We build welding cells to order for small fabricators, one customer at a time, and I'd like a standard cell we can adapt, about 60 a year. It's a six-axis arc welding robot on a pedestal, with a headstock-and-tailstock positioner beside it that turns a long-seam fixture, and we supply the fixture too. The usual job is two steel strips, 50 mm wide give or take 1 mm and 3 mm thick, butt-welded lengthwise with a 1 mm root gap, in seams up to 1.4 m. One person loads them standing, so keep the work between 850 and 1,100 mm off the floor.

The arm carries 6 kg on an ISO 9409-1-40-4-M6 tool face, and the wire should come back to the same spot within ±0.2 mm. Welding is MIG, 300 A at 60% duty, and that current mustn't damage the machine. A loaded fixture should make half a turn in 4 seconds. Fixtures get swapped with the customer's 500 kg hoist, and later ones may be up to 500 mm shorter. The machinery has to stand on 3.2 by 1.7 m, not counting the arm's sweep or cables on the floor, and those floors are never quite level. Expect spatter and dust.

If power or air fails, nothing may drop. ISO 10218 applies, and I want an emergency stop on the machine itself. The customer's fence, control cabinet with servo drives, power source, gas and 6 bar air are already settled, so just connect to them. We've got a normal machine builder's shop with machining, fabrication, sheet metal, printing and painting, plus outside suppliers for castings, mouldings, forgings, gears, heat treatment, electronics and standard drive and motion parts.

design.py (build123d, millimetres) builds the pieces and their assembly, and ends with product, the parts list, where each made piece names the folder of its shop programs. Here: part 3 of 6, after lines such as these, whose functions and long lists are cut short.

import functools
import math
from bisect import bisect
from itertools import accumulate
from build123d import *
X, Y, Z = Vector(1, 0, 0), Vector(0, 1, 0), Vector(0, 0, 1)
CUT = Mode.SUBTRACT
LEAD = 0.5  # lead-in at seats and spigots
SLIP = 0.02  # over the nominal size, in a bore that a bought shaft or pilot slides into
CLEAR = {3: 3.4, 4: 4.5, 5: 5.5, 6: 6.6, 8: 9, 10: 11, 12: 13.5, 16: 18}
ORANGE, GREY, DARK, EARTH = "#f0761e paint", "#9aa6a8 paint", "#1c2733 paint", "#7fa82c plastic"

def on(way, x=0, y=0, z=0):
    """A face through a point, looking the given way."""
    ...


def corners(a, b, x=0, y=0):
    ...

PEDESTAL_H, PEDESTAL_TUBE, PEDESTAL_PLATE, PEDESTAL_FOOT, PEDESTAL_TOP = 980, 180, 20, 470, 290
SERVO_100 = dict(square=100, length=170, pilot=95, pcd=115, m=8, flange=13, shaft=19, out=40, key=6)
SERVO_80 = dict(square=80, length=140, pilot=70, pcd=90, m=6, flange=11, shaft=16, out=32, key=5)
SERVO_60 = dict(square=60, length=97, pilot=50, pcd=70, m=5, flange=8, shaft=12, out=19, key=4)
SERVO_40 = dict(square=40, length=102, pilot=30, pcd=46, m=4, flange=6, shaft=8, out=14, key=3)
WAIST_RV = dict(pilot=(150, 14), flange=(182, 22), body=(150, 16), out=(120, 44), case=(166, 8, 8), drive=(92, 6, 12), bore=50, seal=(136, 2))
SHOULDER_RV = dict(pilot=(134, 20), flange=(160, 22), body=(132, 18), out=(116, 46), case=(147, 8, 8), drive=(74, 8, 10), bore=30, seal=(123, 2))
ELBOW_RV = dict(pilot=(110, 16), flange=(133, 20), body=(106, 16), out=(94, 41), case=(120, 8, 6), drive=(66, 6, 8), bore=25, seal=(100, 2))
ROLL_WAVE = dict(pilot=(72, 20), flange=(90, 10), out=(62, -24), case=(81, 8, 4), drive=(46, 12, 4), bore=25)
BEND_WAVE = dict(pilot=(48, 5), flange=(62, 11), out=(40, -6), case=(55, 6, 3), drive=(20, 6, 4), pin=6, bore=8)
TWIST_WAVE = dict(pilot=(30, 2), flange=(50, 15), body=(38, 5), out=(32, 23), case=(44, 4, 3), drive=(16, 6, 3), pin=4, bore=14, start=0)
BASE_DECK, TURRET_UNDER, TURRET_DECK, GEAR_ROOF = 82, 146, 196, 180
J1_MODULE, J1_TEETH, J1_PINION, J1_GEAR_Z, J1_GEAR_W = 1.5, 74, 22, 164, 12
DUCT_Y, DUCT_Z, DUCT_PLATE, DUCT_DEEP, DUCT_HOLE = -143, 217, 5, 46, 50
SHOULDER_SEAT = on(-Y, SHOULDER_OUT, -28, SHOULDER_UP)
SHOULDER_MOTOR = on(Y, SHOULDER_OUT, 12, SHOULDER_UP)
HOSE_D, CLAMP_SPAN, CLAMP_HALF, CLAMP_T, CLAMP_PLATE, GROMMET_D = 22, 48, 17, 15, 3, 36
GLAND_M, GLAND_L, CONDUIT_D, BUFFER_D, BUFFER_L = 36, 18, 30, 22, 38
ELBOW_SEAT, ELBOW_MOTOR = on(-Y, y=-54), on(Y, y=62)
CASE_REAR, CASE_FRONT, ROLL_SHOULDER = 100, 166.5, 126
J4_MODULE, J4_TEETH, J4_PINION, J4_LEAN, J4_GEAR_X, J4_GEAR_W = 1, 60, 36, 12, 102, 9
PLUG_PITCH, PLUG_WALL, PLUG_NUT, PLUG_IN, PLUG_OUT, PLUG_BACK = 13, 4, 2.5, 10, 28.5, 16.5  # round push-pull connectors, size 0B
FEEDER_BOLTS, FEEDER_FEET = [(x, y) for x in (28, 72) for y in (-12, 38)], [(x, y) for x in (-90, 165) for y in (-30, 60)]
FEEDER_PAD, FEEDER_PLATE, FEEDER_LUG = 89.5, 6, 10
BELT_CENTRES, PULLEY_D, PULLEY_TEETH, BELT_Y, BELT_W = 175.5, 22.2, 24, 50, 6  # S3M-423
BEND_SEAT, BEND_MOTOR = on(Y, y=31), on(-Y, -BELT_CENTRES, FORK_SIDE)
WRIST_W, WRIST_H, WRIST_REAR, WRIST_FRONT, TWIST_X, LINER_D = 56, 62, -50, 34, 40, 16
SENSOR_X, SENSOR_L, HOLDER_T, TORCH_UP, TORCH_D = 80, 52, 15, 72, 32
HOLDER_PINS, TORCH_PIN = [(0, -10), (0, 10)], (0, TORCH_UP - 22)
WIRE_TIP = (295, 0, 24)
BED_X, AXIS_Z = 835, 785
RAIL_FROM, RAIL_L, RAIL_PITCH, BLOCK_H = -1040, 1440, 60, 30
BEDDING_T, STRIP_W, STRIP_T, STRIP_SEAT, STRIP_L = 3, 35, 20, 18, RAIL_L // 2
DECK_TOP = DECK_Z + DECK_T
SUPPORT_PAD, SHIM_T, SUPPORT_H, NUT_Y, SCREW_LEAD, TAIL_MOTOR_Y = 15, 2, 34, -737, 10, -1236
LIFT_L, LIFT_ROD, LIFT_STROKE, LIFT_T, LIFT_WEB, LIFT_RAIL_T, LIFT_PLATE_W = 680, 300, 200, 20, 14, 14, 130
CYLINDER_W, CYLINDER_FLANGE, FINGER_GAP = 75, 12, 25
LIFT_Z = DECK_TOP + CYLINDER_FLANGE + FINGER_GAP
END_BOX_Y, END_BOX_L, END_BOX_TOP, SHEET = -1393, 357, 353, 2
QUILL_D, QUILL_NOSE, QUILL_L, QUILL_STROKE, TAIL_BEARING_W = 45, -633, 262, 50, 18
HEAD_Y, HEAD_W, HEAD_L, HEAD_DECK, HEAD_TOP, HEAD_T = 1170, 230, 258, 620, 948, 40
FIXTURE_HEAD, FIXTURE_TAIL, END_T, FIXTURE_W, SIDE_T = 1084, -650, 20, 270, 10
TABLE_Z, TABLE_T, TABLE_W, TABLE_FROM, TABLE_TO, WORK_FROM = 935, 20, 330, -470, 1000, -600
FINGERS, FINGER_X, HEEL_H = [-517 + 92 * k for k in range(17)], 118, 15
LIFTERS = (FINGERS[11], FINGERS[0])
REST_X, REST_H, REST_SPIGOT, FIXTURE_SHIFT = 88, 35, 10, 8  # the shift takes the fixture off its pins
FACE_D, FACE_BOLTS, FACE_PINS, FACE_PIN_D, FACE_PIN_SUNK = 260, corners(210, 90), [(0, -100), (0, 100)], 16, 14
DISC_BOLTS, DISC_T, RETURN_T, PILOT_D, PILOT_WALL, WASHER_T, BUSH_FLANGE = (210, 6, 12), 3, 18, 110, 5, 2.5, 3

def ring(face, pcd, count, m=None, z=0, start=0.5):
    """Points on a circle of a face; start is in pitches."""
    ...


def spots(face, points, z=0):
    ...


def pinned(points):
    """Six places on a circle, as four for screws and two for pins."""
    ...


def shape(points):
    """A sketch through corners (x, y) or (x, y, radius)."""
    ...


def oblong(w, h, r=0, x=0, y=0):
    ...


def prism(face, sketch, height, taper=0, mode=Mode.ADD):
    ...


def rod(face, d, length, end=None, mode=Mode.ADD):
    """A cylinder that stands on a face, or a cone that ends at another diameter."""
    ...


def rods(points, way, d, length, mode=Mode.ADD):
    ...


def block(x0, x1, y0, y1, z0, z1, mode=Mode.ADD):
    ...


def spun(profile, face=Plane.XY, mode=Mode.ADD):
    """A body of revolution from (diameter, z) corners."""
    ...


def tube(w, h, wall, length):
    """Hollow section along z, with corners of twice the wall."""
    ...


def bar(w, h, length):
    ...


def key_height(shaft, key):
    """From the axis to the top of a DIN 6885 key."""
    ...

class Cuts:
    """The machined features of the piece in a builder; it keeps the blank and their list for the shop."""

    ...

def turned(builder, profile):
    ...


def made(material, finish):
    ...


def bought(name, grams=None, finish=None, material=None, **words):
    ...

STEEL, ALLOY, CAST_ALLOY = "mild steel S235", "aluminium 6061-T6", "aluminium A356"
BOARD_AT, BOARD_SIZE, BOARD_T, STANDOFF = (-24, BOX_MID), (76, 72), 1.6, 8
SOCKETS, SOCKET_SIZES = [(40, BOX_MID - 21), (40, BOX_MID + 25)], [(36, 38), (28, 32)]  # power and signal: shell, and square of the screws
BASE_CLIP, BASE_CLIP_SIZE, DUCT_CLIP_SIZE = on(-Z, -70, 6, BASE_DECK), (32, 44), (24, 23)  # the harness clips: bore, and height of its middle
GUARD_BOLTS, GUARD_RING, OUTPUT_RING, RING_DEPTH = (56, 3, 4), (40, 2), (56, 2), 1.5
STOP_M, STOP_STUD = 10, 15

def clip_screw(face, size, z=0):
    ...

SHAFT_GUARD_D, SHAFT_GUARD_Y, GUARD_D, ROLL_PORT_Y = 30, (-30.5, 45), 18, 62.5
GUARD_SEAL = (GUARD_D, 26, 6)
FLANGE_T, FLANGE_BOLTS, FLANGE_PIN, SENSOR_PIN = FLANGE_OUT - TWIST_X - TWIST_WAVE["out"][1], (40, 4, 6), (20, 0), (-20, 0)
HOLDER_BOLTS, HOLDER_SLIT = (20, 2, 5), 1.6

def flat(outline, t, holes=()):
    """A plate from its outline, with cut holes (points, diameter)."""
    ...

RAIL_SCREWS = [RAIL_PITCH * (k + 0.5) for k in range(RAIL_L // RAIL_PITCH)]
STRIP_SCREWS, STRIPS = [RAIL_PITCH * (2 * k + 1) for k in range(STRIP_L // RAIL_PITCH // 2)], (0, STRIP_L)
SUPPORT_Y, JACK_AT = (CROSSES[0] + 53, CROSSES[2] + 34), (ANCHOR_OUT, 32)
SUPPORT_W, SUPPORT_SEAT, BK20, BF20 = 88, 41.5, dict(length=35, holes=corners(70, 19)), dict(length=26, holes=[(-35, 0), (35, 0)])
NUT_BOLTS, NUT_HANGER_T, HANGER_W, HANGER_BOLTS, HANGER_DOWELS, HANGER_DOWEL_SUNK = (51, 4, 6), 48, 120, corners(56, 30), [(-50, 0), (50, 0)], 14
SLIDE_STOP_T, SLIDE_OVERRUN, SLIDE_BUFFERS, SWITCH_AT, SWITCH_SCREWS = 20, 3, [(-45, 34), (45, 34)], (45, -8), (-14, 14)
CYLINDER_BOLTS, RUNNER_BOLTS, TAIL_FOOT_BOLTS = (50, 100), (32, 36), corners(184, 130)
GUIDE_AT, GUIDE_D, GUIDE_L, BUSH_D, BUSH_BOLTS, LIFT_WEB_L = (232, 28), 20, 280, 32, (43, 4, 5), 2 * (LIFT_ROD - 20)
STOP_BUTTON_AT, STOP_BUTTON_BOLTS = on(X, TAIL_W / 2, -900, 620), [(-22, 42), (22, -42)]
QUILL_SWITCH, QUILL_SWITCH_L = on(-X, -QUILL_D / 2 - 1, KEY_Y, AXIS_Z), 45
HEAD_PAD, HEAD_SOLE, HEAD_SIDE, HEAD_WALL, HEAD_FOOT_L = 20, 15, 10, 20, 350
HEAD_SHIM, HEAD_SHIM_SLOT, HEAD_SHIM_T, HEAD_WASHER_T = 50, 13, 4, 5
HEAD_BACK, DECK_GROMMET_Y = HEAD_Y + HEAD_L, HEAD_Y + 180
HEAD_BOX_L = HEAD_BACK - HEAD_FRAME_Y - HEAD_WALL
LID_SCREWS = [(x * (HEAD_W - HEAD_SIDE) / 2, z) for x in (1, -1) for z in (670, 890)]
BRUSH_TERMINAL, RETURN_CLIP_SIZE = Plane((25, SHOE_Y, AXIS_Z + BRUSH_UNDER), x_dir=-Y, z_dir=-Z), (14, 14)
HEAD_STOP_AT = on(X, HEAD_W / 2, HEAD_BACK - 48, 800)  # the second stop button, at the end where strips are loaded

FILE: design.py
@made(STEEL, ORANGE)
def make_head_side():
    with BuildPart() as p:
        length = HEAD_BOX_L
        flat(shape([(0, 0), (length, 0), (length, HEAD_TOP - HEAD_DECK - HEAD_SIDE), (0, HEAD_TOP - HEAD_DECK - HEAD_SIDE)]), HEAD_SIDE)
        cuts = Cuts(p)
        cuts.tapped([(length, z - HEAD_DECK, HEAD_SIDE / 2) for x, z in LID_SCREWS if x > 0], X, 5, 10)
        # for the stop button; both sides are alike, and the robot's side leaves them free
        cuts.tapped([(y - HEAD_BACK + length, z - HEAD_DECK, HEAD_SIDE) for x, y, z in spots(HEAD_STOP_AT, STOP_BUTTON_BOLTS)], Z, 5, HEAD_SIDE, through=True)
        return cuts.done()


@made(STEEL, ORANGE)
def make_head_roof():
    with BuildPart() as p:
        flat(oblong(HEAD_W, HEAD_BOX_L), HEAD_SIDE)
        return Cuts(p).done()


@made("steel DC01", ORANGE)
def make_head_lid():
    with BuildPart() as p:
        flat(oblong(HEAD_W + 4, HEAD_TOP - HEAD_DECK, 4, 0, (HEAD_TOP + HEAD_DECK) / 2), SHEET, [(LID_SCREWS, CLEAR[5])])
        for k in range(5):
            prism(Plane.XY, oblong(140, 6, 2.9, 0, 800 + 20 * k), SHEET, mode=CUT)
        return Cuts(p).done()


# Faceplate, drive disc and return ring are one rigid flange, which bears the fixture's 2.6 kN m without the tailstock. Its six M12, at 25 kN each,
# take the pull and keep the joint shut to 5.9 kN m; the laminate between the steel faces is only pressed, by 5 MPa
FACE_T = HEAD_Y - SHOULDER_RV["out"][1] - DISC_T - RETURN_T - FIXTURE_HEAD
FACE_WEB, FACE_SPIGOT, BUSH_HOLE = 8, 10, 16.5


@made("steel C45", "blackened steel")
def make_faceplate():  # z = 0 bears on the reducer
    with BuildPart() as p:
        d, nose = SHOULDER_RV["out"][0], FACE_T + FACE_SPIGOT
        cuts = turned(p, [(30, 0), (d, 0), (d, -2.5), (d + 1, -3), (FACE_D - 2, -3), (FACE_D, -2), (FACE_D, FACE_T - 1), (FACE_D - 2, FACE_T),
                          (PILOT_D - 0.05, FACE_T), (PILOT_D - 0.05, nose - LEAD), (PILOT_D - 1, nose), (30, nose)])
        cuts.drilled(ring(Plane.XY, 200, 2, z=FACE_T), Z, CLEAR[6], FACE_T + 3, tooling=True)
        cuts.drilled(ring(Plane.XY, *SHOULDER_RV["drive"], z=nose), Z, 17.5, nose - FACE_WEB, flat=True)
        cuts.drilled(ring(Plane.XY, *SHOULDER_RV["drive"], z=FACE_WEB), Z, CLEAR[10], FACE_WEB)
        cuts.drilled(ring(Plane.XY, *DISC_BOLTS, z=FACE_T, start=0), Z, BUSH_HOLE, FACE_T + 3)
        cuts.zero((0, FACE_D / 2, FACE_T / 2), Y)
        return cuts.done()


@made("phenolic laminate", "#3a3028 plastic")
def make_drive_disc():  # keeps the welding current out of the reducer; it stands out beyond the steel, so that the brush's dust can't bridge it
    with BuildPart() as p:
        rod(Plane.XY, FACE_D + 12, DISC_T)
        rod(Plane.XY, PILOT_D + 2 * PILOT_WALL + 0.5, DISC_T, mode=CUT)
        cuts = Cuts(p)
        cuts.drilled(ring(Plane.XY, *DISC_BOLTS, z=DISC_T, start=0), Z, BUSH_HOLE, DISC_T)
        return cuts.done()


@made("phenolic laminate", "#3a3028 plastic")
def make_pilot_bush():  # insulates the faceplate's spigot, which centres the return ring
    with BuildPart() as p:
        d, length = PILOT_D + 2 * PILOT_WALL - 0.05, FACE_SPIGOT + 4
        return turned(p, [(PILOT_D + 1, 0), (d, 0), (d, length - LEAD), (d - 1, length), (PILOT_D, length), (PILOT_D, LEAD)]).done()


@made("steel C45", "steel")
def make_return_ring():  # the fixture is bolted to its face, and the earth brush runs on its rim
    with BuildPart() as p:
        bore, t = PILOT_D + 2 * PILOT_WALL, RETURN_T
        cuts = turned(p, [(bore + 1, 0), (FACE_D - 1, 0), (FACE_D, LEAD), (FACE_D, t - 1), (FACE_D - 2, t), (bore, t), (bore, LEAD)])
        cuts.tapped(ring(Plane.XY, *DISC_BOLTS, z=t, start=0) + spots(Plane.XY, FACE_BOLTS, t), Z, 12, t, through=True)
        cuts.drilled(spots(Plane.XY, FACE_PINS, t), Z, 12, t, reamed=True)
        return cuts.done()


@made("steel C45", "steel")
def make_fixture_pin():  # two of them draw the fixture into line, and carry its head end until it is bolted
    with BuildPart() as p:
        d, out = FACE_PIN_D - 0.1, FIXTURE_SHIFT - 1
        return turned(p, [(0, -FACE_PIN_SUNK), (11, -FACE_PIN_SUNK), (12.04, 1 - FACE_PIN_SUNK), (12.04, 0), (d, 0), (d, 4), (d - 4, out), (0, out)]).done()


# ---------------------------------------------------------------- fixture
BEAM_FROM, BEAM_TO, FIXTURE_BEAM = FIXTURE_TAIL + END_T, FIXTURE_HEAD - END_T, (150, 200)
BLOCK_L, BLOCK_T, BLOCK_DEEP, BLOCK_STUD, BLOCK_BOLT = 80, 30, 50, 9, 25
BLOCK_BOLTS = (BLOCK_L / 4, 3 * BLOCK_L / 4)
SIDE_BLOCKS, END_BLOCK = (TABLE_FROM - BLOCK_L, TABLE_TO), WORK_FROM - BLOCK_L
WORK_MID, WORK_W, ROOT_GAP, BACKING_T, BACKING_L, FINGER_TIP, FINGER_HEEL = (WORK_FROM + TABLE_TO) / 2, 50, 1, 12, 388, 72, 40
BACKING_Y = [WORK_MID + (k - 1.5) * (BACKING_L + 1) for k in range(4)]
BACKING_SCREWS = [(x, y) for x in (-35, 35) for y in BACKING_Y]
FINGER_T, FINGER_TOE, FINGER_RELIEF = 10, (16, 21), (60, 1.5)  # the toe's edges and the relief's end from the seam, and the relief's depth
# The strips slide in from the head end between slack side cams. At each station the gap blade is set on two pins, the cams push the strips against it,
# the fingers beside it are screwed down with 20 N m, and it is lifted off. Nothing stays in the seam, so the welded part slides out as the strips came in
STATIONS, CAM_D, CAM_THROW = [(a + b) / 2 for a, b in zip(FINGERS[::3], FINGERS[1::3])], 18, 1.5
SIDE_CAMS, SIDE_PINS = [[(side * x, 0) for side in (1, -1)] for x in (ROOT_GAP / 2 + WORK_W + CAM_D / 2, 80)]
CAM_PLACES, SIDE_PIN_SUNK = [(x, y) for x, _ in SIDE_CAMS for y in STATIONS], 10
FIRST_FINGER_PINS = [(side * x, FINGERS[0] + y) for side in (1, -1) for x, y in ((66, -39.5), (108, 32))]  # these fingers have no notch to keep them from turning
PIN_PLACES, RESTS = [(x, y) for x, _ in SIDE_PINS for y in STATIONS] + FIRST_FINGER_PINS, [(side * REST_X, y) for side in (1, -1) for y in LIFTERS]
RETURN_AT, BOSS_D, BOSS_FLANGE, BOSS_BOLTS, BOSS_FLOAT, BOSS_WASHER_T = (-75, -135), 70, 10, (94, 4, 8), 2.5, 4
SPRING = dict(wire=1.6, outer=16, active_coils=3, free_length=26, fitted_length=HEEL_H)


@made(STEEL, GREY)
def make_fixture_beam():
    with BuildPart() as p:
        section = tube(*FIXTURE_BEAM, 6, BEAM_TO - BEAM_FROM)
        cuts = Cuts(p, section=section)
        for side in (1, -1):
            cuts.drilled([(side * FIXTURE_BEAM[0] / 2, 0, 60 - BEAM_FROM)], X * side, 45, 6)
        return cuts.done()


@made(STEEL, GREY)
def make_fixture_riser():
    with BuildPart() as p:
        section = tube(FIXTURE_BEAM[0], TABLE_Z - AXIS_Z - FIXTURE_BEAM[1] / 2, 4, BEAM_TO - FIXTURE_TAIL)
        return Cuts(p, section=section).done()


@made(STEEL, GREY)
def make_head_end_plate():
    with BuildPart() as p:
        w = FIXTURE_W / 2
        flat(shape([(-w, -205), (w, -205), (w, TABLE_Z - AXIS_Z), (-w, TABLE_Z - AXIS_Z)]), END_T)
        cuts = Cuts(p)
        cuts.drilled(spots(Plane.XY, FACE_BOLTS), -Z, CLEAR[12], END_T)
        cuts.drilled(spots(Plane.XY, FACE_PINS), -Z, FACE_PIN_D, FIXTURE_SHIFT + 2, reamed=True, blind=True)
        return cuts.done()


@made(STEEL, DARK)
def make_tail_end_plate():
    with BuildPart() as p:
        w = FIXTURE_W / 2
        flat(shape([(-w, -160), (w, -160), (w, FIXTURE_BEAM[1] / 2), (-w, FIXTURE_BEAM[1] / 2)]), END_T, [([(0, 0)], BOSS_D + 2 * BOSS_FLOAT + 1)])
        cuts = Cuts(p)
        cuts.tapped([*ring(Plane.XY, *BOSS_BOLTS, z=END_T), (*RETURN_AT, END_T)], Z, 8, END_T, through=True)
        return cuts.done()

# The boss floats on its screws, and is clocked true to the turning axis before they are tightened, which takes up the weldment's run-out
@made("phenolic laminate", "#3a3028 plastic")
def make_tail_boss():  # takes the quill's bearing through a wide cone, up to a shoulder, and keeps the welding current out of it
    with BuildPart() as p:
        f, floor = BOSS_FLANGE, FIXTURE_TAIL - QUILL_NOSE - 1
        cuts = turned(p, [(44, floor - 6), (BOSS_D - 2, floor - 6), (BOSS_D, floor - 5), (BOSS_D, 0), (118, 0), (118, f), (60, f), (52.08, f - 7), (52.08, floor), (44, floor)])
        cuts.drilled(ring(Plane.XY, *BOSS_BOLTS, z=f), Z, BOSS_BOLTS[2] + 2 * BOSS_FLOAT, f)
        return cuts.done()


@made(STEEL, "#8c948c paint")
def make_head_side_plate():
    with BuildPart() as p:
        top = TABLE_Z - AXIS_Z
        flat(shape([(0, top), (0, -205), (-540, -144), (-820, -103), (-820, 95), (-560, top)]), SIDE_T, [([(-195, z) for z in (-120, -10, 100)], 50)])
        return Cuts(p).done()


@made(STEEL, "#6e6068 paint")
def make_tail_side_plate():
    with BuildPart() as p:
        top = TABLE_Z - AXIS_Z
        flat(shape([(0, -160), (188, -210), (188, top), (110, top), (100, top - 32), (0, top - 32)]), SIDE_T, [([(146, -176)], 12)])
        return Cuts(p).done()


@made(STEEL, "#c4d0d2 paint")
def make_table():
    with BuildPart() as p:
        half = [(FIXTURE_BEAM[0] / 2, END_BLOCK), (FIXTURE_BEAM[0] / 2, SIDE_BLOCKS[0]), (FIXTURE_W / 2 + SIDE_T, SIDE_BLOCKS[0]), (FIXTURE_W / 2 + SIDE_T, TABLE_FROM), (TABLE_W / 2, TABLE_FROM),
                (TABLE_W / 2, TABLE_TO), (FIXTURE_W / 2 + SIDE_T, TABLE_TO), (FIXTURE_W / 2 + SIDE_T, FIXTURE_HEAD)]
        flat(shape(half + [(-x, y) for x, y in half[::-1]]), TABLE_T)
        cuts = Cuts(p)
        cuts.tapped([(side * FINGER_X, y, TABLE_T) for side in (1, -1) for y in FINGERS], Z, 10, TABLE_T, through=True)
        cuts.tapped(spots(Plane.XY, BACKING_SCREWS, TABLE_T), Z, 6, 11)
        cuts.drilled(spots(Plane.XY, PIN_PLACES, TABLE_T), Z, 6, SIDE_PIN_SUNK, reamed=True, blind=True)
        cuts.tapped(spots(Plane.XY, CAM_PLACES, TABLE_T), Z, 8, 13)
        cuts.tapped(spots(Plane.XY, RESTS, TABLE_T), Z, 12, TABLE_T, through=True)
        cuts.tapped([(BLOCK_BOLT - BLOCK_STUD, END_BLOCK + s, TABLE_T) for s in BLOCK_BOLTS], Z, 8, 13)
        for side in (1, -1):
            cuts.tapped([(side * (FIXTURE_W / 2 + SIDE_T), y + s, TABLE_T + HEEL_H - BLOCK_BOLT) for y in SIDE_BLOCKS for s in BLOCK_BOLTS], X * side, 8, 13)
        return cuts.done()


@made("copper", "copper")
def make_backing_bar():  # chills the seam from below; each of the four lengths is screwed at its middle only, and grows freely
    with BuildPart() as p:
        section = bar(90, BACKING_T, BACKING_L)
        cuts = Cuts(p, section=section)
        cuts.sunk([(x, -BACKING_T / 2, BACKING_L / 2) for x, y in BACKING_SCREWS if y == BACKING_Y[0]], -Y, 6, BACKING_T)
        return cuts.done()


@made("steel C45", "steel")
def make_gap_blade():  # a bridge that lies on the work between two fingers, with its blade in the seam; drawn blade up, as it is kept
    with BuildPart() as p:
        side, half, blade = 16, SIDE_PINS[0][0] + 15, 2.5
        block(-half, half, -side / 2, side / 2, 0, side)
        cuts = Cuts(p, section=dict(type="rect", w=side, h=side))
        for s in (1, -1):
            cuts.face("flank", on(Z, s * (ROOT_GAP / 2 + 55), 0, side - blade), 110, 40, stock=blade, r=8.5)
        cuts.drilled(spots(Plane.XY, SIDE_PINS, side - blade), Z, 6.1, side - blade)
        cuts.drilled(spots(Plane.XY, SIDE_CAMS, side - blade), Z, 9, side - blade)  # for the cams' key
        return cuts.done()


@made("steel C45", "blackened steel")
def make_fixture_rest():  # set 0.3 clear of the raised rail, over 3 each way, and locked
    with BuildPart() as p:
        neck, body = 10, 14
        cuts = turned(p, [(0, -17), (9.5, -17), (12, -15.7), (12, neck), (9.4, neck), (9.4, body), (22, body), (22, REST_H), (REST_SPIGOT, REST_H), (REST_SPIGOT, REST_H + 4), (5, REST_H + 9), (0, REST_H + 9)])
        cuts.thread(12, (0, 0, -17), (0, 0, neck), True)
        cuts.drilled([(0, 11, REST_H - 4.5)], Y, 4, 22)  # for a tommy bar
        return cuts.done()


@made(STEEL, "zinc steel")
def make_heel_rail():  # its notches are as high as the work lies, and keep the fingers from turning; a stop wheel clamps it end on
    with BuildPart() as p:
        length, top = TABLE_TO - TABLE_FROM, HEEL_H + 10
        notches = [(y - TABLE_FROM + side * (FINGER_HEEL + 1) / 2, z) for y in FINGERS[:0:-1] for side, z in ((1, top), (1, HEEL_H), (-1, HEEL_H), (-1, top))]
        flat(shape([(0, 0), (length, 0), (length, top), *notches, (0, top)]), 20)
        return Cuts(p).done()


@made("spring steel", "steel")
def make_finger_spring():  # round the screw: it lifts a slackened finger off the work, level against the screw's head
    with BuildPart() as p:
        rod(Plane.XY, SPRING["outer"], SPRING["fitted_length"])
        rod(Plane.XY, SPRING["outer"] - 2 * SPRING["wire"], SPRING["fitted_length"], mode=CUT)
    return p.part


def finger(*holes):
    """A strap from the heel rail to the work, hardened and tempered, and unplated beside the arc. However it sags, only its toe bears, over the copper."""
    with BuildPart() as p:
        tip, heel, a, b = FINGER_TOE[0] - FINGER_X, TABLE_W / 2 - FINGER_X, FINGER_TIP / 2, FINGER_HEEL / 2
        flat(shape([(tip, -a, 2), (-30, -a), (10, -b), (heel, -b, 3), (heel, b, 3), (10, b), (-30, a), (tip, a, 2)]), FINGER_T, [([(0, 0)], CLEAR[10]), *holes])
        cuts, (end, depth) = Cuts(p), FINGER_RELIEF
        cuts.face("relief behind the toe", on(-Z, (FINGER_TOE[1] + end) / 2 - FINGER_X, 0, depth), end - FINGER_TOE[1], FINGER_TIP + 24, stock=depth)
        return cuts.done()


@made("alloy steel 42CrMo4", "steel")
def make_clamp_finger():
    return finger()


@made("alloy steel 42CrMo4", "steel")
def make_rest_finger():  # over each lifter, with a hole for a rest
    return finger(([(REST_X - FINGER_X, 0)], 24))


@made(STEEL, "blackened steel")
def make_stop_block():
    with BuildPart() as p:
        flat(shape([(0, -BLOCK_DEEP), (BLOCK_L, -BLOCK_DEEP), (BLOCK_L, 0), (0, 0)]), BLOCK_T)
        cuts = Cuts(p, section=dict(type="rect", w=BLOCK_DEEP, h=BLOCK_T))
        cuts.drilled([(s, -BLOCK_BOLT, BLOCK_T) for s in BLOCK_BOLTS], Z, CLEAR[8], BLOCK_T)
        cuts.drilled([(BLOCK_L, -BLOCK_STUD, BLOCK_T / 2)], X, 8.5, BLOCK_L - 20)
        cuts.tapped([(0, -BLOCK_STUD, BLOCK_T / 2)], -X, 8, 20, through=True)
        return cuts.done()


# ---------------------------------------------------------------- bought: servo motors, each a stator housing, a rotor, a brake and an encoder
def servo_outline(m):
    side = m["square"]
    if m is SERVO_40:
        return oblong(side, side, 5)
    a, b = 0.49 * side, 0.2 * side
    return shape([(a, b), (b, a), (-b, a), (-a, b), (-a, -b), (-b, -a), (b, -a), (a, -b)])


def rotor_profile(m, play=0.0):
    """Shaft, magnets, brake disc and code disc; with play, the room that they turn in."""
    d, side, length = m["shaft"], m["square"], m["length"]
    points = [(0, -m["out"] - play), (d + play / 5, -m["out"] - play)]
    for share, a, b in ((0.5, 0.14, 0.5), (0.62, 0.66, 0.7), (0.5, 0.88, 0.9)):
        a, b, wide = round(a * length) - play, round(b * length) + play, round(share * side) + 2 * play
        points += [(d + play / 5, a), (wide, a), (wide, b), (d + play / 5, b)]
    return points[:-1] + [(0, points[-1][1])]


def servo_stages(m):
    """Where the brake and the encoder begin."""
    return round(0.58 * m["length"]), round(0.82 * m["length"])


def servo_sockets(m):
    """The mouths of the power and the encoder socket."""
    return [Vector(0, 0.49 * m["square"] + 12, z + up) for z, up in zip(servo_stages(m), (14, 10))]


def servo_part(m, part):
    side, length = m["square"], m["length"]
    brake, encoder = servo_stages(m)
    with BuildPart() as p:
        if part == "rotor":
            spun(rotor_profile(m))
            block(0, key_height(m["shaft"], m["key"]), -m["key"] / 2, m["key"] / 2, 1 - m["out"], -0.35 * m["out"])
            return p.part
        if part == "stator":
            prism(Plane.XY, oblong(side, side, 5 if m is SERVO_40 else 0.08 * side), m["flange"])
            prism(Plane.XY, servo_outline(m), brake)
            rod(on(-Z), m["pilot"] - 0.02, 2.5)
        elif part == "brake":
            prism(on(Z, z=brake), servo_outline(m), encoder - brake)
        else:
            spun([(0, encoder), (0.86 * side, encoder), (0.86 * side, length, 0.06 * side), (0, length)])
        if part != "stator" and side >= 80:  # its keyed socket
            mouth = servo_sockets(m)[part == "encoder"]
            block(-11, 11, 0.4 * side, mouth.Y, mouth.Z - 8, mouth.Z + 8)
        spun(rotor_profile(m, 0.3), mode=CUT)
        cuts = Cuts(p)
        if part == "stator" and m is SERVO_40:
            cuts.tapped(ring(Plane.XY, m["pcd"], 4), -Z, m["m"], 6)
        elif part == "stator":
            cuts.drilled(ring(Plane.XY, m["pcd"], 4), -Z, CLEAR[m["m"]], m["flange"])
        return cuts.done()


def named(name, function, *sizes):
    """A piece that is one size of a family."""
    one = lambda: function(*sizes)
    one.__name__ = "make_" + name.replace(" ", "_")
    return one


def servo(size, m, rating, grams):
    leads = "sockets" if m["square"] >= 80 else "flying leads"
    name = f"AC servo motor {rating}, {m['square']} flange, with shaft seal, 24 V spring-applied brake, 17-bit absolute encoder and {leads}"
    looks = dict(stator="black paint", rotor="steel", brake="dark grey paint", encoder="black plastic")
    return [bought(name, round(grams * share), looks[part])(named(f"{size} {part}", servo_part, m, part)) for part, share in zip(looks, (0.55, 0.22, 0.19, 0.04))]


make_large_stator, make_large_rotor, make_large_brake, make_large_encoder = servo("large", SERVO_100, "1.5 kW 4.8 N m", 6100)
make_medium_stator, make_medium_rotor, make_medium_brake, make_medium_encoder = servo("medium", SERVO_80, "1 kW 3.2 N m", 3700)
make_small_stator, make_small_rotor, make_small_brake, make_small_encoder = servo("small", SERVO_60, "200 W 0.64 N m", 1300)
make_wrist_stator, make_wrist_rotor, make_wrist_brake, make_wrist_encoder = servo("wrist", SERVO_40, "100 W 0.32 N m", 600)


# ---------------------------------------------------------------- bought: reducers, each a case, an output and an input; z = 0 is the seat
def reducer_case(r, bore):
    """The stepped outside of a reducer's case round the given inside, with its screw holes."""
    (pilot, sunk), (flange, t), (body, out) = r["pilot"], r["flange"], r.get("body", (r["flange"][0], 0))
    with BuildPart() as p:
        spun([(0, -sunk), (pilot - 1, -sunk), (pilot - 0.02, 0.5 - sunk), (pilot - 0.02, 0), (flange, 0), (flange, t), *([(body, t), (body, t + out)] if out else []), (0, t + out)])
        spun(bore, mode=CUT)
        if "seal" in r:
            mean = sum(r["seal"])
            spun([(mean - 2.8, -sunk), (mean + 2.8, -sunk), (mean + 2.8, 1.45 - sunk), (mean - 2.8, 1.45 - sunk)], mode=CUT)
        rods(ring(Plane.XY, *r["case"], start=r.get("start", 0.5)), Z, CLEAR[r["case"][2]], t, CUT)
    return p.part


def raced(d, z0, z1, a, b, play=0.0, rib=6):
    """A journal from z0 to z1 with a bearing's track from a to b; with play, its housing."""
    d, a, b = d + 2 * play, a - play, b + play
    return [(0, z0), (d, z0), (d, a), (d + rib, a), (d + rib, b), (d, b), (d, z1), (0, z1)]


def cycloidal_part(r, motor, reach, part):
    """reach: from the seat back to the input's end."""
    (d, face), sunk, bore, hollow = r["out"], r["pilot"][1], r["bore"], motor is None
    if part == "case":
        return reducer_case(r, raced(d, -sunk - 1, face, 2, 18, 0.04))
    end = face - 1 if hollow else 20
    with BuildPart() as p:
        if part == "output":
            spun(raced(d - 0.02, 1.5 - sunk, face, 2, 18))
            spun(raced(bore, -sunk, face if hollow else end + 1, 4, 12, 0.04), mode=CUT)
            cuts = Cuts(p)
            cuts.tapped(ring(Plane.XY, *r["drive"], z=face), Z, r["drive"][2], 1.9 * r["drive"][2])
            return cuts.done()
        spun(raced(bore, -reach, end, 4, 12))
        if hollow:
            rod(on(-Z, z=-sunk), bore + 6, J1_GEAR_Z - TURRET_UNDER - sunk)
            block(0, key_height(bore, 6), -3, 3, 1 - reach, J1_GEAR_W - reach)
            rod(on(Z, z=-reach), bore - 8, reach + end, mode=CUT)
        else:
            rod(on(Z, z=-reach), motor["shaft"], motor["out"], mode=CUT)
            block(0, key_height(motor["shaft"], motor["key"]) + 0.2, -motor["key"] / 2, motor["key"] / 2, -reach, motor["out"] - reach, CUT)
    return p.part


def wave_part(r, part):
    (d, face), bore = r["out"], r["bore"]
    s = 1 if face > 0 else -1  # the output's side
    far, cam = (-r["pilot"][1], 13) if s > 0 else (r["flange"][1], 8)
    split = far + s * cam
    low, high = sorted((split, face))
    track = sorted((split + s * 1.5, split + s * 4.5))
    if part == "case":
        room = raced(d, *sorted((split, face + s)), *track, 0.04, 3)
        with BuildPart() as p:
            add(reducer_case(r, room))
            rod(on(Z * s, z=far + s * 2.5), d + 0.08, cam - 2.5, mode=CUT)
            rod(on(Z * s, z=far), bore + 0.08, 2.5, mode=CUT)
        return p.part
    with BuildPart() as p:
        if part == "output":
            spun(raced(d, low, high, *track, rib=3))
            if r is ROLL_WAVE:
                rod(on(Z, z=low), GUARD_D + 1, high - low, mode=CUT)
            rod(on(Z * -s, z=face), *((30, 3.5) if r is ROLL_WAVE else (10, 3.5) if r is TWIST_WAVE else (r["pin"], 8)), mode=CUT)  # its pilot bore
            places = ring(Plane.XY, *r["drive"], z=face)
            screws, pins = pinned(places) if "pin" in r else (places, [])
            if pins:
                rods(pins, Z * -s, r["pin"], 8, CUT)
            cuts = Cuts(p)
            cuts.tapped(screws, Z * s, r["drive"][2], 10 if r is ROLL_WAVE else 6)
            return cuts.done()
        rod(on(Z * s, z=far + s * 2.55), d - 0.1, cam - 2.6)
        if r is TWIST_WAVE:
            rod(on(Z, z=far), bore, 3)
            rod(on(Z, z=far), SERVO_40["shaft"], cam, mode=CUT)
            block(0, key_height(SERVO_40["shaft"], 3) + 0.2, -1.5, 1.5, far, split, CUT)
        else:
            end = ROLL_SHOULDER - J4_GEAR_X if r is ROLL_WAVE else BELT_Y + BELT_W + 1 - BEND_SEAT.origin.Y
            key = 4 if r is ROLL_WAVE else 3
            rod(on(Z, z=far - 3), bore, end - far + 3)
            rod(on(Z, z=far + 0.5), bore + 5, end - far - 0.5 - (J4_GEAR_W if r is ROLL_WAVE else BELT_W + 2))
            block(0, key_height(bore, key), -key / 2, key / 2, end - 7, end - 1)
            if r is ROLL_WAVE:
                rod(on(Z, z=split), GUARD_D + 1, end - split, mode=CUT)
    return p.part


def reducer(joint, name, grams, function, *sizes):
    return [bought(name, mass, "steel")(named(f"{joint} reducer {part}", function, *sizes, part)) for part, mass in zip(("case", "output", "input"), grams)]


WAIST_RATIO, SHOULDER_RATIO, ELBOW_RATIO, ROLL_RATIO, BEND_RATIO, TWIST_RATIO = 35.57, 121, 121, 50, 80, 50
make_waist_reducer_case, make_waist_reducer_output, make_waist_reducer_input = reducer(
    "waist", "hollow cycloidal reducer size 27C, 265 N m, with main bearings", (3750, 4100, 370), cycloidal_part, WAIST_RV, None, J1_GEAR_Z + J1_GEAR_W - TURRET_UNDER)
make_shoulder_reducer_case, make_shoulder_reducer_output, make_shoulder_reducer_input = reducer(
    "shoulder", "cycloidal reducer size 42N, 121:1, 412 N m, with main bearings", (2370, 4100, 230), cycloidal_part, SHOULDER_RV, SERVO_100, SHOULDER_MOTOR.origin.Y - SHOULDER_SEAT.origin.Y - 5)
make_elbow_reducer_case, make_elbow_reducer_output, make_elbow_reducer_input = reducer(
    "elbow", "cycloidal reducer size 25N, 121:1, 245 N m, with main bearings", (1460, 2300, 440), cycloidal_part, ELBOW_RV, SERVO_80, ELBOW_MOTOR.origin.Y - ELBOW_SEAT.origin.Y - 5)
make_roll_reducer_case, make_roll_reducer_output, make_roll_reducer_input = reducer("roll", "hollow strain wave reducer size 20, 50:1, 25 N m, with crossed roller bearing for a moment of 187 N m", (450, 540, 150), wave_part, ROLL_WAVE)
make_bend_reducer_case, make_bend_reducer_output, make_bend_reducer_input = reducer("bend", "flat strain wave reducer size 17, 80:1, 16 N m, with crossed roller bearing", (185, 90, 60), wave_part, BEND_WAVE)
make_twist_reducer_case, make_twist_reducer_output, make_twist_reducer_input = reducer("twist", "strain wave reducer size 14, 50:1, 7 N m, with crossed roller bearing", (150, 70, 60), wave_part, TWIST_WAVE)


# ---------------------------------------------------------------- bought: bearings, seals, belt and buffers
def bearing_ring(d, outside, width, inner):
    race = d + 0.32 * (outside - d)
    with BuildPart() as p:
        a, b = (d, race) if inner else (race + 0.1, outside)
        spun([(a, 0), (b, 0), (b, width), (a, width)])
    return p.part


def bearing(name, number, grams, *sizes):
    return [bought(number, grams and grams // 2, "steel")(named(f"{name} {side}", bearing_ring, *sizes, side == "inner")) for side in ("inner", "outer")]


make_roll_bearing_inner, make_roll_bearing_outer = bearing("roll bearing", "ball bearing 6812 C3, 60 x 78 x 10", 104, 60, 78, 10)
make_bend_bearing_inner, make_bend_bearing_outer = bearing("bend bearing", "sealed ball bearing 6805-2RS C3, 25 x 37 x 7", 22, 25, 37, 7)
make_tail_bearing_inner, make_tail_bearing_outer = bearing("tail bearing", "self-aligning ball bearing 2205-2RS, 25 x 52 x 18", 160, 25, 52, TAIL_BEARING_W)


def lip_seal(d, outside, width):
    """Its open side, +z, looks toward the grease."""
    with BuildPart() as p:
        spun([(d + 0.6, 0), (outside + 0.2, 0), (outside + 0.2, width), (outside - 2.4, width), (outside - 2.4, 1.5), (d + 3, 1.5), (d + 3, width - 1.5), (d, width - 1.5), (d, width - 2.5)])
    return p.part


def o_ring(bore, cord):
    with BuildPart() as p:
        Torus((bore + cord) / 2, cord / 2)
    return p.part


make_waist_seal, make_shoulder_seal, make_elbow_seal, make_roll_seal, make_guard_seal = [
    bought("rotary shaft lip seal {} x {} x {}".format(*sizes), 12, "black rubber", "rubber NBR")(named(f"{joint} seal", lip_seal, *sizes))
    for joint, sizes in dict(waist=(40, 52, 7), shoulder=(30, 42, 7), elbow=(25, 35, 7), roll=(60, 78, 6), guard=GUARD_SEAL).items()]
make_waist_ring, make_shoulder_ring, make_elbow_ring = [
    bought("ORING {}x{}".format(*r["seal"]))(named(f"{joint} ring", o_ring, *r["seal"])) for joint, r in dict(waist=WAIST_RV, shoulder=SHOULDER_RV, elbow=ELBOW_RV).items()]
make_guard_ring, make_output_ring = [bought("ORING {}x{}".format(*sizes))(named(f"{place} ring", o_ring, *sizes)) for place, sizes in dict(guard=GUARD_RING, output=OUTPUT_RING).items()]


@bought("timing pulley S3M, 24 teeth, keyed bore 8, for an M3 set screw", 9, "aluminium")
def make_pulley():
    with BuildPart() as p:
        rod(Plane.XY, PULLEY_D, BELT_W + 2)
        rods(ring(Plane.XY, PULLEY_D - 0.4, PULLEY_TEETH), Z, 1.9, BELT_W + 2, CUT)
        rods([(0, 0, 0), (0, 0, BELT_W + 1.2)], Z, PULLEY_D + 4, 0.8)
        rod(Plane.XY, 8 + SLIP, BELT_W + 2, mode=CUT)
        block(0, key_height(8, 3) + 0.2, -1.5, 1.5, 0, BELT_W + 2, CUT)
        cuts = Cuts(p)
        cuts.tapped([(-PULLEY_D / 2, 0, BELT_W / 2 + 1)], -X, 3, 7.6, through=True)
        return cuts.done()


@bought("timing belt S3M-423, 6 wide", 6, "black rubber", "rubber CR")
def make_belt():
    with BuildPart() as p:
        with BuildSketch():
            SlotCenterToCenter(BELT_CENTRES, PULLEY_D + 2.2)
            SlotCenterToCenter(BELT_CENTRES, PULLEY_D, mode=CUT)
        extrude(amount=BELT_W)
    return p.part


@bought("stop buffer 22 x 38, a tempered steel pin in a polyurethane jacket, M10 stud", 85, "#e88a40 plastic", "alloy steel 42CrMo4")
def make_buffer():
    with BuildPart() as p:
        cuts = turned(p, [(0, -STOP_STUD), (STOP_M, -STOP_STUD), (STOP_M, 0), (BUFFER_D, 0), (BUFFER_D, BUFFER_L, 4), (0, BUFFER_L)])
        with BuildSketch(on(Z, z=BUFFER_L)):
            RegularPolygon(4, 6, major_radius=False)
        extrude(amount=-6, mode=CUT)
        cuts.thread(STOP_M, (0, 0, 0), (0, 0, -STOP_STUD), True)
        return cuts.done()


def grommet(hole):
    with BuildPart() as p:
        spun([(hole - 6, -6), (hole - 1, -6), (hole + 0.6, -4), (hole + 0.6, 0), (hole + 8, 0), (hole + 8, 3, 2), (hole - 6, 3, 2)])
    return p.part


make_grommet, make_duct_grommet = [bought(f"push-in cable grommet for a {hole} hole, bore {hole - 6}", hole // 7, "black rubber", "rubber NBR")(named(name, grommet, hole))
                                   for name, hole in (("grommet", GROMMET_D), ("duct grommet", DUCT_HOLE))]


@bought("conduit gland M36 x 1.5 for corrugated conduit 30, with cable grip", 45, "black plastic", "PA6")
def make_conduit_gland():
    with BuildPart() as p:
        cuts = turned(p, [(27, -10), (GLAND_M, -10), (GLAND_M, 0), (39, 0), (39, GLAND_L, 2), (CONDUIT_D, GLAND_L), (CONDUIT_D, 3), (27, 3)])
        with BuildSketch():
            RegularPolygon(20.5, 6, major_radius=False)
            Circle(CONDUIT_D / 2 + 1, mode=CUT)
        extrude(amount=7)
        cuts.thread(GLAND_M, (0, 0, 0), (0, 0, -10), True)
        return cuts.done()


def harness_clip(bore, height):
    with BuildPart() as p:
        block(-7, 7, -5, bore / 2 + 15, 0, 3)
        block(-7, 7, -3, 3, 0, height)
        rod(on(X, -7, 0, height), bore + 6, 14)
        rod(on(X, -7, 0, height), bore, 14, mode=CUT)
        rods([clip_screw(Plane.XY, (bore, height))], Z, CLEAR[5], 3, CUT)
    return p.part


make_base_clip, make_duct_clip, make_return_clip = [bought(f"padded cable clip {size[0]} on a stand-off foot", 15, "black plastic", "PA6")(named(f"{place} clip", harness_clip, *size))
                                                    for place, size in (("base", BASE_CLIP_SIZE), ("duct", DUCT_CLIP_SIZE), ("return", RETURN_CLIP_SIZE))]


@bought("split rubber cable clamp 40 x 20, for a bundle of 12", 25, "black rubber", "rubber NBR")
def make_tube_clamp():  # at the tube's front end, so that J4 twists the cables along the whole forearm and not at their plugs
    with BuildPart() as p:
        spun([(12, 0), (38, 0), (40.6, 2), (40.6, 20), (12, 20)])
    return p.part


@bought("nylon sleeve bush 14 x 16 x 15", 1, "white plastic", "PA6")
def make_trunnion_liner():  # keeps the cables off the steel
    with BuildPart() as p:
        spun([(LINER_D - 2, -5), (LINER_D - 0.6, -5), (LINER_D + 0.1, -4), (LINER_D + 0.1, 10), (LINER_D - 1, 10), (LINER_D - 2, 9)])
    return p.part


@bought("floor anchor M16 with nut and washer", 105, "zinc steel")
def make_anchor():
    with BuildPart() as p:
        rod(Plane.XY, 16, PEDESTAL_PLATE + 22)
        rod(on(Z, z=PEDESTAL_PLATE), 30, 3)
        with BuildSketch(on(Z, z=PEDESTAL_PLATE + 3)):
            RegularPolygon(12, 6, major_radius=False)
        extrude(amount=14)
    return p.part


# ---------------------------------------------------------------- bought: electrics and welding gear
def socket(shell, square):
    with BuildPart() as p:
        prism(Plane.XY, oblong(square + 9, square + 9, 3), 3)
        spun([(0, -16), (shell, -16), (shell, 24), (shell - 4, 24), (shell - 4, 8), (0, 8)])
        block(-1.5, 1.5, shell / 2 - 3.5, shell / 2 - 1, 8, 24)
        rods(spots(Plane.XY, corners(square, square)), Z, CLEAR[3], 3, CUT)
    return p.part


make_power_socket = bought("round flange socket size 36, keyed, 500 V, 27 poles: 10 of 25 A for J1 to J3 and earth, 17 of 10 A for J4 to J6 and the brakes", 120, "chrome")(
    named("power socket", socket, *SOCKET_SIZES[0]))
make_signal_socket = bought("round flange socket size 28, keyed, 26 poles, 5 A, for encoders, feeder and sensor", 60, "chrome")(named("signal socket", socket, *SOCKET_SIZES[1]))


# The small motors' leads and the forearm's cables end in these; a plug passes the trunnion's liner and the roll guard beside the other leads
CONNECTOR = "round push-pull connector size 0B, 250 V, keyed apart for motor (4 poles, 7 A), encoder and brake: plug 9.5 x 36, and rear-mounted socket M9 x 0.6 with ring nut"


@bought(CONNECTOR, 5, "chrome")
def make_lead_socket():  # z = 0 is the wall's front
    with BuildPart() as p:
        floor, collar = PLUG_NUT - PLUG_IN, -PLUG_WALL - 2
        cuts = turned(p, [(0, -PLUG_BACK), (8, -PLUG_BACK), (8, floor - 1), (11, collar), (11, -PLUG_WALL), (9, -PLUG_WALL), (9, PLUG_NUT), (7, PLUG_NUT), (7, floor), (0, floor)])
        block(-0.55, 0.55, 0, 4, -2, PLUG_NUT, CUT)
        cuts.thread(9, (0, 0, PLUG_NUT), (0, 0, -PLUG_WALL), True, pitch=0.6)
        return cuts.done()


@bought(CONNECTOR, 1, "chrome")
def make_socket_nut():
    with BuildPart() as p:
        cuts = turned(p, [(9, 0), (12, 0), (12, PLUG_NUT), (9, PLUG_NUT)])
        block(-6, 6, -0.6, 0.6, PLUG_NUT - 0.8, PLUG_NUT, CUT)
        cuts.thread(9, (0, 0, 0), (0, 0, PLUG_NUT), False, pitch=0.6)
        return cuts.done()


@bought(CONNECTOR, 11, "chrome")
def make_lead_plug():
    with BuildPart() as p:
        tip = PLUG_NUT - PLUG_IN
        spun([(0, tip), (6.2, tip), (6.96, tip + 0.4), (6.96, PLUG_NUT), (9.5, PLUG_NUT), (9.5, PLUG_OUT - 8), (8, PLUG_OUT - 7), (7, PLUG_OUT), (0, PLUG_OUT)])
        block(-0.5, 0.5, 0, 3.9, -1.5, PLUG_NUT)
    return p.part


@bought("inductive limit switch 18 x 18, range 8, weld-field-proof, 24 V break contact", 45, "#e0b020 plastic")
def make_limit_switch():  # two for the slide, whose rear one also gives it its zero, and one that finds the fixture
    with BuildPart() as p:
        prism(Plane.XY, oblong(18, 18, 2), BUFFER_L - 5)
        prism(Plane.XY, oblong(12, 38, 3), 4)
        rods([(0, v, 0) for v in SWITCH_SCREWS], Z, CLEAR[4], 4, CUT)
    return p.part


@bought("inductive proximity sensor M8 x 1, flush, range 2, weld-field-proof, 24 V break contact", 20, "chrome")
def make_quill_switch():  # closed while the quill's recess faces it
    with BuildPart() as p:
        cuts = turned(p, [(0, 0), (8, 0), (8, 35), (6.5, 35), (6.5, QUILL_SWITCH_L), (0, QUILL_SWITCH_L)])
        cuts.thread(8, (0, 0, 0), (0, 0, 35), True, pitch=1)
        return cuts.done()


@bought("brass hexagon spacer M3 x 8, male and female", 2, "brass")
def make_spacer():
    with BuildPart() as p:
        with BuildSketch():
            RegularPolygon(2.75, 6, major_radius=False)
        extrude(amount=STANDOFF)
        rod(on(-Z), 3, 3)
        cuts = Cuts(p)
        cuts.thread(3, (0, 0, 0), (0, 0, -3), True)
        cuts.tapped([(0, 0, STANDOFF)], Z, 3, 5.5)
        return cuts.done()


FEEDER_OUT, FEEDER_IN = (178, 15, 104), (-98, 15, 70)


@bought("four-roll wire feeder 24 V 80 W on insulating feet, Euro torch socket", 5600, "#1e3238 paint")
def make_wire_feeder():
    with BuildPart() as p:
        prism(on(-Y, y=85), shape([(-80, 14, 8), (155, 14, 8), (155, 150, 22), (-80, 150, 22)]), 138)
        fillet([e for e in p.edges() if abs(e.center().Y - 16) > 68], 7)
        prism(on(-Y, y=-54), oblong(196, 102, 12, 38, 82), -3, mode=CUT)
        prism(on(-Y, y=-53.5), oblong(190, 96, 9, 38, 82), -4)
        for x, y in FEEDER_FEET:
            block(x - 10, x + 10, y - 12, y + 12, 0, FEEDER_LUG)
            block(*sorted((x + math.copysign(9, 40 - x), x + math.copysign(36, 40 - x))), y - 12, y + 12, 0, 18)
        spun([(0, 0), (52, 0), (52, 12), (40, 14), (40, 26), (0, 26)], on(X, 152, *FEEDER_OUT[1:]))
        rod(on(-X, -78, *FEEDER_IN[1:]), 38, 20)
        rod(on(-X, -78, 55, 112), 20, 14)
        rods([(152, -2, 36), (152, 30, 36)], X, 26, 22)
        rods(spots(Plane.XY, FEEDER_FEET), Z, CLEAR[6], FEEDER_LUG, CUT)
    return p.part


@bought("torch collision sensor, ISO 9409-1-40, 24 V break contact", 520, "#a9c4d8 paint")
def make_collision_sensor():
    with BuildPart() as p:
        spun([(0, 0), (54, 0), (54, 10), (46, 10), (46, 28), (42, 30), (42, 34), (46, 36), (46, 42), (34, 46), (34, SENSOR_L), (0, SENSOR_L)])
        rods(ring(Plane.XY, *FLANGE_BOLTS, z=10), Z, 15.4, SENSOR_L, CUT)
        rod(Plane.XY, 25, 3.5, mode=CUT)
        rod(on(Z, *SENSOR_PIN), 6, 8.5, mode=CUT)
        rods(spots(Plane.XY, HOLDER_PINS, SENSOR_L), -Z, 4, 5.5, CUT)
        rods(ring(Plane.XY, *FLANGE_BOLTS), Z, 8.2, 10, CUT)
        cuts = Cuts(p)
        cuts.tapped(ring(Plane.XY, *HOLDER_BOLTS, z=SENSOR_L, start=0), Z, 5, 12)
        return cuts.done()


@bought("insulating shoulder bush for M6, 8 x 10, with a cup 15 x 10 round the head", 2, "#3a3028 plastic", "phenolic laminate")
def make_insulating_bush():
    with BuildPart() as p:
        spun([(6.2, -9.8), (8, -9.8), (8, 0), (15, 0), (15, 10), (12.4, 10), (12.4, 2), (6.2, 2)])
    return p.part


TORCH, TORCH_REAR, TORCH_BEND = "air-cooled MIG robot torch 350 A with bent neck and locating collar", 48, Vector(230, 0, TORCH_UP)
TORCH_WAY = (Vector(WIRE_TIP) - TORCH_BEND).normalized()


@bought(TORCH, 850, "black plastic")
def make_torch():
    with BuildPart() as p:
        spun([(0, TORCH_REAR), (24, TORCH_REAR), (28, 80), (TORCH_D, 90), (TORCH_D, 180), (24, 198), (0, 198)], on(X, z=TORCH_UP))
        collar = on(X, SENSOR_X + SENSOR_L + HOLDER_T)  # it stops on the holder, over a dowel
        rod(collar.shift_origin(collar.origin + Z * TORCH_UP), TORCH_D + 6, 5)
        prism(collar, oblong(10, 20, 4, TORCH_PIN[0], TORCH_PIN[1] + 5), 5)
        rods(spots(collar, [TORCH_PIN]), X, 4 + SLIP, 5, CUT)
        with BuildLine() as neck:
            FilletPolyline((196, 0, TORCH_UP), TORCH_BEND, TORCH_BEND + TORCH_WAY * 22, radius=45)
        sweep(on(X, 196, 0, TORCH_UP) * Face(Wire.make_circle(8)), neck.wire())
    return p.part


@bought(TORCH, 90, "copper")
def make_nozzle():
    with BuildPart() as p:
        length = (Vector(WIRE_TIP) - TORCH_BEND).length - 22
        spun([(0, 0), (21, 0), (21, length - 26), (16, length - 13), (13, length - 13), (13, length - 24), (6, length - 24), (6, length - 14), (1.2, length - 12), (1.2, length), (0, length)])
    return p.part


# ---------------------------------------------------------------- bought: the positioner's guides, drives and air parts
GUIDE, BALL_SCREW = "profile rail guide size 20", "ball screw 25 x 10 with flanged nut, ends machined for BK20 and BF20, keyed"
CYLINDER = "compact air cylinder ISO 21287, bore 63, stroke 200, 6 bar, magnet piston, female rod thread, with front flange and pilot-operated check and flow control fittings"


@bought("steel-filled epoxy resin, poured as bedding", 330, "dark grey plastic", "resin")
def make_bedding():  # takes up the bow of the welded bed under the rail strips
    with BuildPart() as p:
        block(-STRIP_W / 2, STRIP_W / 2, 0, RAIL_L, 0, BEDDING_T)
        rods([(0, y + s, 0) for y in STRIPS for s in STRIP_SCREWS], Z, CLEAR[6], BEDDING_T, CUT)
    return p.part


def rail_section(play=0.0):
    half = [(10 + play, 0), (10 + play, 8), (7.5 + play, 10), (7.5 + play, 12), (10 + play, 14), (10 + play, 17.5 + play)]
    return shape(half + [(-x, z) for x, z in half[::-1]])


@bought(GUIDE, 3200, "steel")
def make_rail():
    with BuildPart() as p:
        prism(Plane.XZ, rail_section(), -RAIL_L)
        rods([(0, s, 0) for s in RAIL_SCREWS], Z, CLEAR[5], 20, CUT)
        rods([(0, s, 9) for s in RAIL_SCREWS], Z, 9.5, 10, CUT)
    return p.part


@bought(GUIDE, 300, "steel")
def make_runner():
    with BuildPart() as p:
        block(-22, 22, -38, 38, 4.5, BLOCK_H)
        prism(Plane.XZ.offset(40), rail_section(0.04), -80, mode=CUT)
        cuts = Cuts(p)
        cuts.tapped(spots(Plane.XY, corners(*RUNNER_BOLTS), BLOCK_H), Z, 5, 7)
        return cuts.done()


SCREW_FROM, RACE_D, FIXED_RACE, FLOATING_RACE, SCREW_NUT_T = TAIL_MOTOR_Y + SERVO_80["out"] + 2, 30, BK20["length"] + 2, 12, 11
SCREW_KEY = on(X, key_height(16, 5) - 5, 0, 9)

@bought(BALL_SCREW, 5400, "steel")
def make_ball_screw():  # a nut locks it in the support at the motor; the far bearing floats in its housing
    with BuildPart() as p:
        a, b = SUPPORT_Y[0] + FIXED_RACE / 2 - SCREW_FROM, SUPPORT_Y[1] - FLOATING_RACE / 2 - SCREW_FROM
        end, seat = a - FIXED_RACE - SCREW_NUT_T - 2, a - FIXED_RACE + 2
        cuts = turned(p, [(0, 0), (16, 0), (16, end), (20, end), (20, seat), (19.99, seat), (19.99, a), (25, a), (25, b), (20.01, b), (20.01, b + FLOATING_RACE + 4), (0, b + FLOATING_RACE + 4)])
        prism(SCREW_KEY, oblong(5, 14, 2.49), 4, mode=CUT)
        cuts.thread(20, (0, 0, end), (0, 0, seat), True, pitch=1)
        return cuts.done()


@bought("parallel key DIN 6885 A, 5 x 5 x 14", 3, "steel")
def make_screw_key():
    with BuildPart() as p:
        prism(SCREW_KEY, oblong(5, 14, 2.49), 5)
    return p.part


@bought("bearing lock nut M20 x 1 with locking insert", 45, "blackened steel")
def make_screw_nut():
    with BuildPart() as p:
        prism(Plane.XY, oblong(30, 30, 6), SCREW_NUT_T)
        rod(Plane.XY, 20, SCREW_NUT_T, mode=CUT)
        cuts = Cuts(p)
        cuts.thread(20, (0, 0, 0), (0, 0, SCREW_NUT_T), False, pitch=1)
        return cuts.done()


@bought(BALL_SCREW, 550, "steel")
def make_ball_nut():
    with BuildPart() as p:
        spun([(25.06, -50), (39.98, -50), (39.98, 0), (62, 0), (62, 10), (25.06, 10)])
        rods(ring(Plane.XY, *NUT_BOLTS), Z, CLEAR[6], 10, CUT)
    return p.part


def support_housing(unit):
    with BuildPart() as p:
        w, length = SUPPORT_W / 2, unit["length"]
        prism(Plane.XZ.offset(length / 2), shape([(-w, 0), (w, 0), (w, 50), (26, 50), (26, 60, 2), (-26, 60, 2), (-26, 50), (-w, 50)]), -length)
        spun(raced(RACE_D, -length, length, *((-4, 4) if unit is BK20 else (-7, 7)), 0.04), on(Y, z=SUPPORT_H), CUT)
        rods(spots(Plane.XY, unit["holes"]), Z, CLEAR[8], SUPPORT_SEAT, CUT)
        rods(spots(Plane.XY, unit["holes"], SUPPORT_SEAT), Z, 14, 10, CUT)
    return p.part


def support_race(width):
    with BuildPart() as p:
        spun(raced(RACE_D, -width / 2, width / 2, -4, 4))
        rod(on(Z, z=-width / 2), 20, width, mode=CUT)
    return p.part


FIXED_SUPPORT, FLOATING_SUPPORT = "ball screw support unit BK20, with a preloaded pair of angular-contact bearings", "ball screw support unit BF20, with a floating ball bearing"
make_screw_support = bought(FIXED_SUPPORT, 1100, "blackened steel")(named("screw support", support_housing, BK20))
make_support_race = bought(FIXED_SUPPORT, 120, "steel")(named("support race", support_race, FIXED_RACE))
make_end_support = bought(FLOATING_SUPPORT, 700, "blackened steel")(named("end support", support_housing, BF20))
make_end_race = bought(FLOATING_SUPPORT, 40, "steel")(named("end race", support_race, FLOATING_RACE))


@bought(f"pack of slotted machinery shims {HEAD_SHIM} x {HEAD_SHIM}, slot {HEAD_SHIM_SLOT}, made up to suit from 0.5 to 7.5 in steps of 0.05", 66, "stainless steel")
def make_head_shim():  # one at each screw sets the headstock's axis to the quill, in height and pitch
    with BuildPart() as p:
        flat(oblong(HEAD_SHIM, HEAD_SHIM, 3), HEAD_SHIM_T, [([(0, 0)], HEAD_SHIM_SLOT)])
        block(-HEAD_SHIM / 2, 0, -HEAD_SHIM_SLOT / 2, HEAD_SHIM_SLOT / 2, 0, HEAD_SHIM_T, CUT)
    return p.part


def bearing_shim(unit):  # brings the ball screw level with the rails
    with BuildPart() as p:
        flat(oblong(SUPPORT_W, unit["length"]), SHIM_T, [(unit["holes"], CLEAR[8])])
    return p.part


make_support_shim, make_end_shim = [bought(f"laminated steel shim {SUPPORT_W} x {unit['length']} x {SHIM_T}, peeled to suit", grams, "stainless steel")(named(name, bearing_shim, unit))
                                    for name, unit, grams in (("support shim", BK20, 45), ("end shim", BF20, 35))]
COUPLING_SCREWS = (7, 29)


@bought("flexible shaft coupling 16 to 16, keyed, for set screws", 95, "aluminium")
def make_coupling():
    with BuildPart() as p:
        spun([(16, 0), (40, 0), (40, 14), (34, 14), (34, 22), (40, 22), (40, 36), (16, 36)])
        block(0, key_height(16, 5) + 0.2, -2.5, 2.5, 0, 36, CUT)
        cuts = Cuts(p)
        cuts.tapped([(0, -20, z) for z in COUPLING_SCREWS], -Y, 5, 13, through=True)
        return cuts.done()


BARREL_L, PORT_END, PORT_OUT, SLOT_AT = 49 + LIFT_STROKE, 10, CYLINDER_W / 2 + 16, (CYLINDER_W / 2 - 5, 15)
SLOT_SWITCH_L, SLOT_SWITCH_H, SLOT_SWITCH_SCREW, SLOT_SWITCH_Z = 22, 4.5, (0, -7), (33 - BARREL_L, -33)  # at "down" and at "up"


def tee_section(play, height):
    """A cylinder switch's; with play, its slot's."""
    half = [(3 + play, 0.1 - play), (3 + play, 2.5), (2.2 + play, 2.5), (2.2 + play, height)]
    return shape(half + [(-x, y) for x, y in half[::-1]])


@bought(CYLINDER, 2500, "aluminium")
def make_cylinder():  # z = 0 is under its flange
    with BuildPart() as p:
        prism(Plane.XY, oblong(CYLINDER_W - 3, CYLINDER_W - 3, 14), -BARREL_L)
        slots = [Plane(Rot(0, 0, turn) * Plane((SLOT_AT[0], side * SLOT_AT[1], -BARREL_L), x_dir=-Y, z_dir=Z).location) for turn in range(0, 360, 90) for side in (1, -1)]
        for face in slots:
            prism(face, tee_section(0.1, 7), BARREL_L, mode=CUT)
        for z in (0, 2 * PORT_END - BARREL_L):
            prism(on(Z, z=z), oblong(CYLINDER_W, CYLINDER_W, 6), -2 * PORT_END)
            rod(on(X, z=z - PORT_END), 13, PORT_OUT)
        for face in slots[:2]:  # beside the ports they run out through the rear cap
            prism(face, tee_section(0.1, 7), 2 * PORT_END, mode=CUT)
        prism(Plane.XY, oblong(CYLINDER_W, 120, 3), CYLINDER_FLANGE)
        rod(on(-Z, z=-2 * PORT_END), 63, LIFT_STROKE + 15, mode=CUT)
        rod(on(-Z, z=CYLINDER_FLANGE), 20.06, CYLINDER_FLANGE + 2 * PORT_END, mode=CUT)
        cuts = Cuts(p)
        cuts.sunk(spots(Plane.XY, corners(*CYLINDER_BOLTS), CYLINDER_FLANGE), Z, 8, CYLINDER_FLANGE)
        return cuts.done()


@bought(CYLINDER, 750, "chrome")
def make_piston_rod():
    with BuildPart() as p:
        low, top = -2 * PORT_END - LIFT_STROKE - 15, LIFT_Z - DECK_TOP
        cuts = turned(p, [(0, low), (62.94, low), (62.94, low + 15), (20, low + 15), (20, top), (0, top)])
        cuts.tapped([(0, 0, top)], Z, 10, 18)
        return cuts.done()


@bought("weld-field-proof magnetic cylinder switch for a T-slot, for an M3 set screw, side outlet, 24 V make contact", 1, "black plastic")
def make_cylinder_switch():  # one at each end of a lifter's stroke; its screw presses it under the slot's lips
    with BuildPart() as p:
        prism(Plane.XZ.offset(-SLOT_SWITCH_L / 2), tee_section(0, SLOT_SWITCH_H), SLOT_SWITCH_L)
        cuts = Cuts(p)
        cuts.tapped([(*SLOT_SWITCH_SCREW, SLOT_SWITCH_H)], Z, 3, SLOT_SWITCH_H, through=True)
        return cuts.done()


@bought("hardened and ground guide shaft 20 x 280, one end M12 x 18", 700, "chrome")
def make_lift_guide():
    with BuildPart() as p:
        d = GUIDE_D - 2 * SLIP
        cuts = turned(p, [(0, -GUIDE_L), (d - 3, -GUIDE_L), (d, 3 - GUIDE_L), (d, 0), (12, 0), (12, 18), (0, 18)])
        for side in (1, -1):  # spanner flats
            block(*sorted((side * 8.5, side * 11)), -10, 10, -16, -4, CUT)
        cuts.thread(12, (0, 0, 0), (0, 0, 18), True)
        return cuts.done()


@bought("flanged self-lubricating guide bush 20 x 32 x 42", 200, "bronze", "phosphor bronze")
def make_guide_bush():
    with BuildPart() as p:
        spun([(GUIDE_D, -34), (BUSH_D, -34), (BUSH_D, 0), (54, 0), (54, 8), (GUIDE_D + 1, 8), (GUIDE_D, 7.5)])
        rods(ring(Plane.XY, *BUSH_BOLTS), Z, CLEAR[5], 8, CUT)
        rods(ring(Plane.XY, *BUSH_BOLTS, z=3), Z, 9.5, 5, CUT)
    return p.part


@bought("star knob 32 on an M6 x 55 stud with a brass tip", 35, "light grey plastic", "steel")
def make_quill_clamp():
    with BuildPart() as p:
        cuts = turned(p, [(0, 0), (4.5, 0), (4.5, 2), (6, 2), (6, 55), (14, 55), (14, 64), (32, 64), (32, 76, 3), (0, 76)])
        rods(ring(Plane.XY, 38, 6, z=64), Z, 11, 12, CUT)
        cuts.thread(6, (0, 0, 2), (0, 0, 55), True)
        return cuts.done()


def spoked(d, rim, hub, dish):
    """Rim and three spokes of a handwheel, from a hub on z."""
    spun([(across, dish + side * rim / 2, 0.42 * rim) for across, side in ((d - 2 * rim, -1), (d, -1), (d, 1), (d - 2 * rim, 1))])
    inner, outer, t = hub / 2 - 3, (d - rim) / 2, 0.22 * rim
    for turn in (30, 150, 270):
        prism(Plane.XZ.rotated((0, 0, turn)).offset(-t * 1.5), shape([(inner, dish - 24), (outer, dish - t), (outer, dish + t), (inner, dish - 14)]), 3 * t)
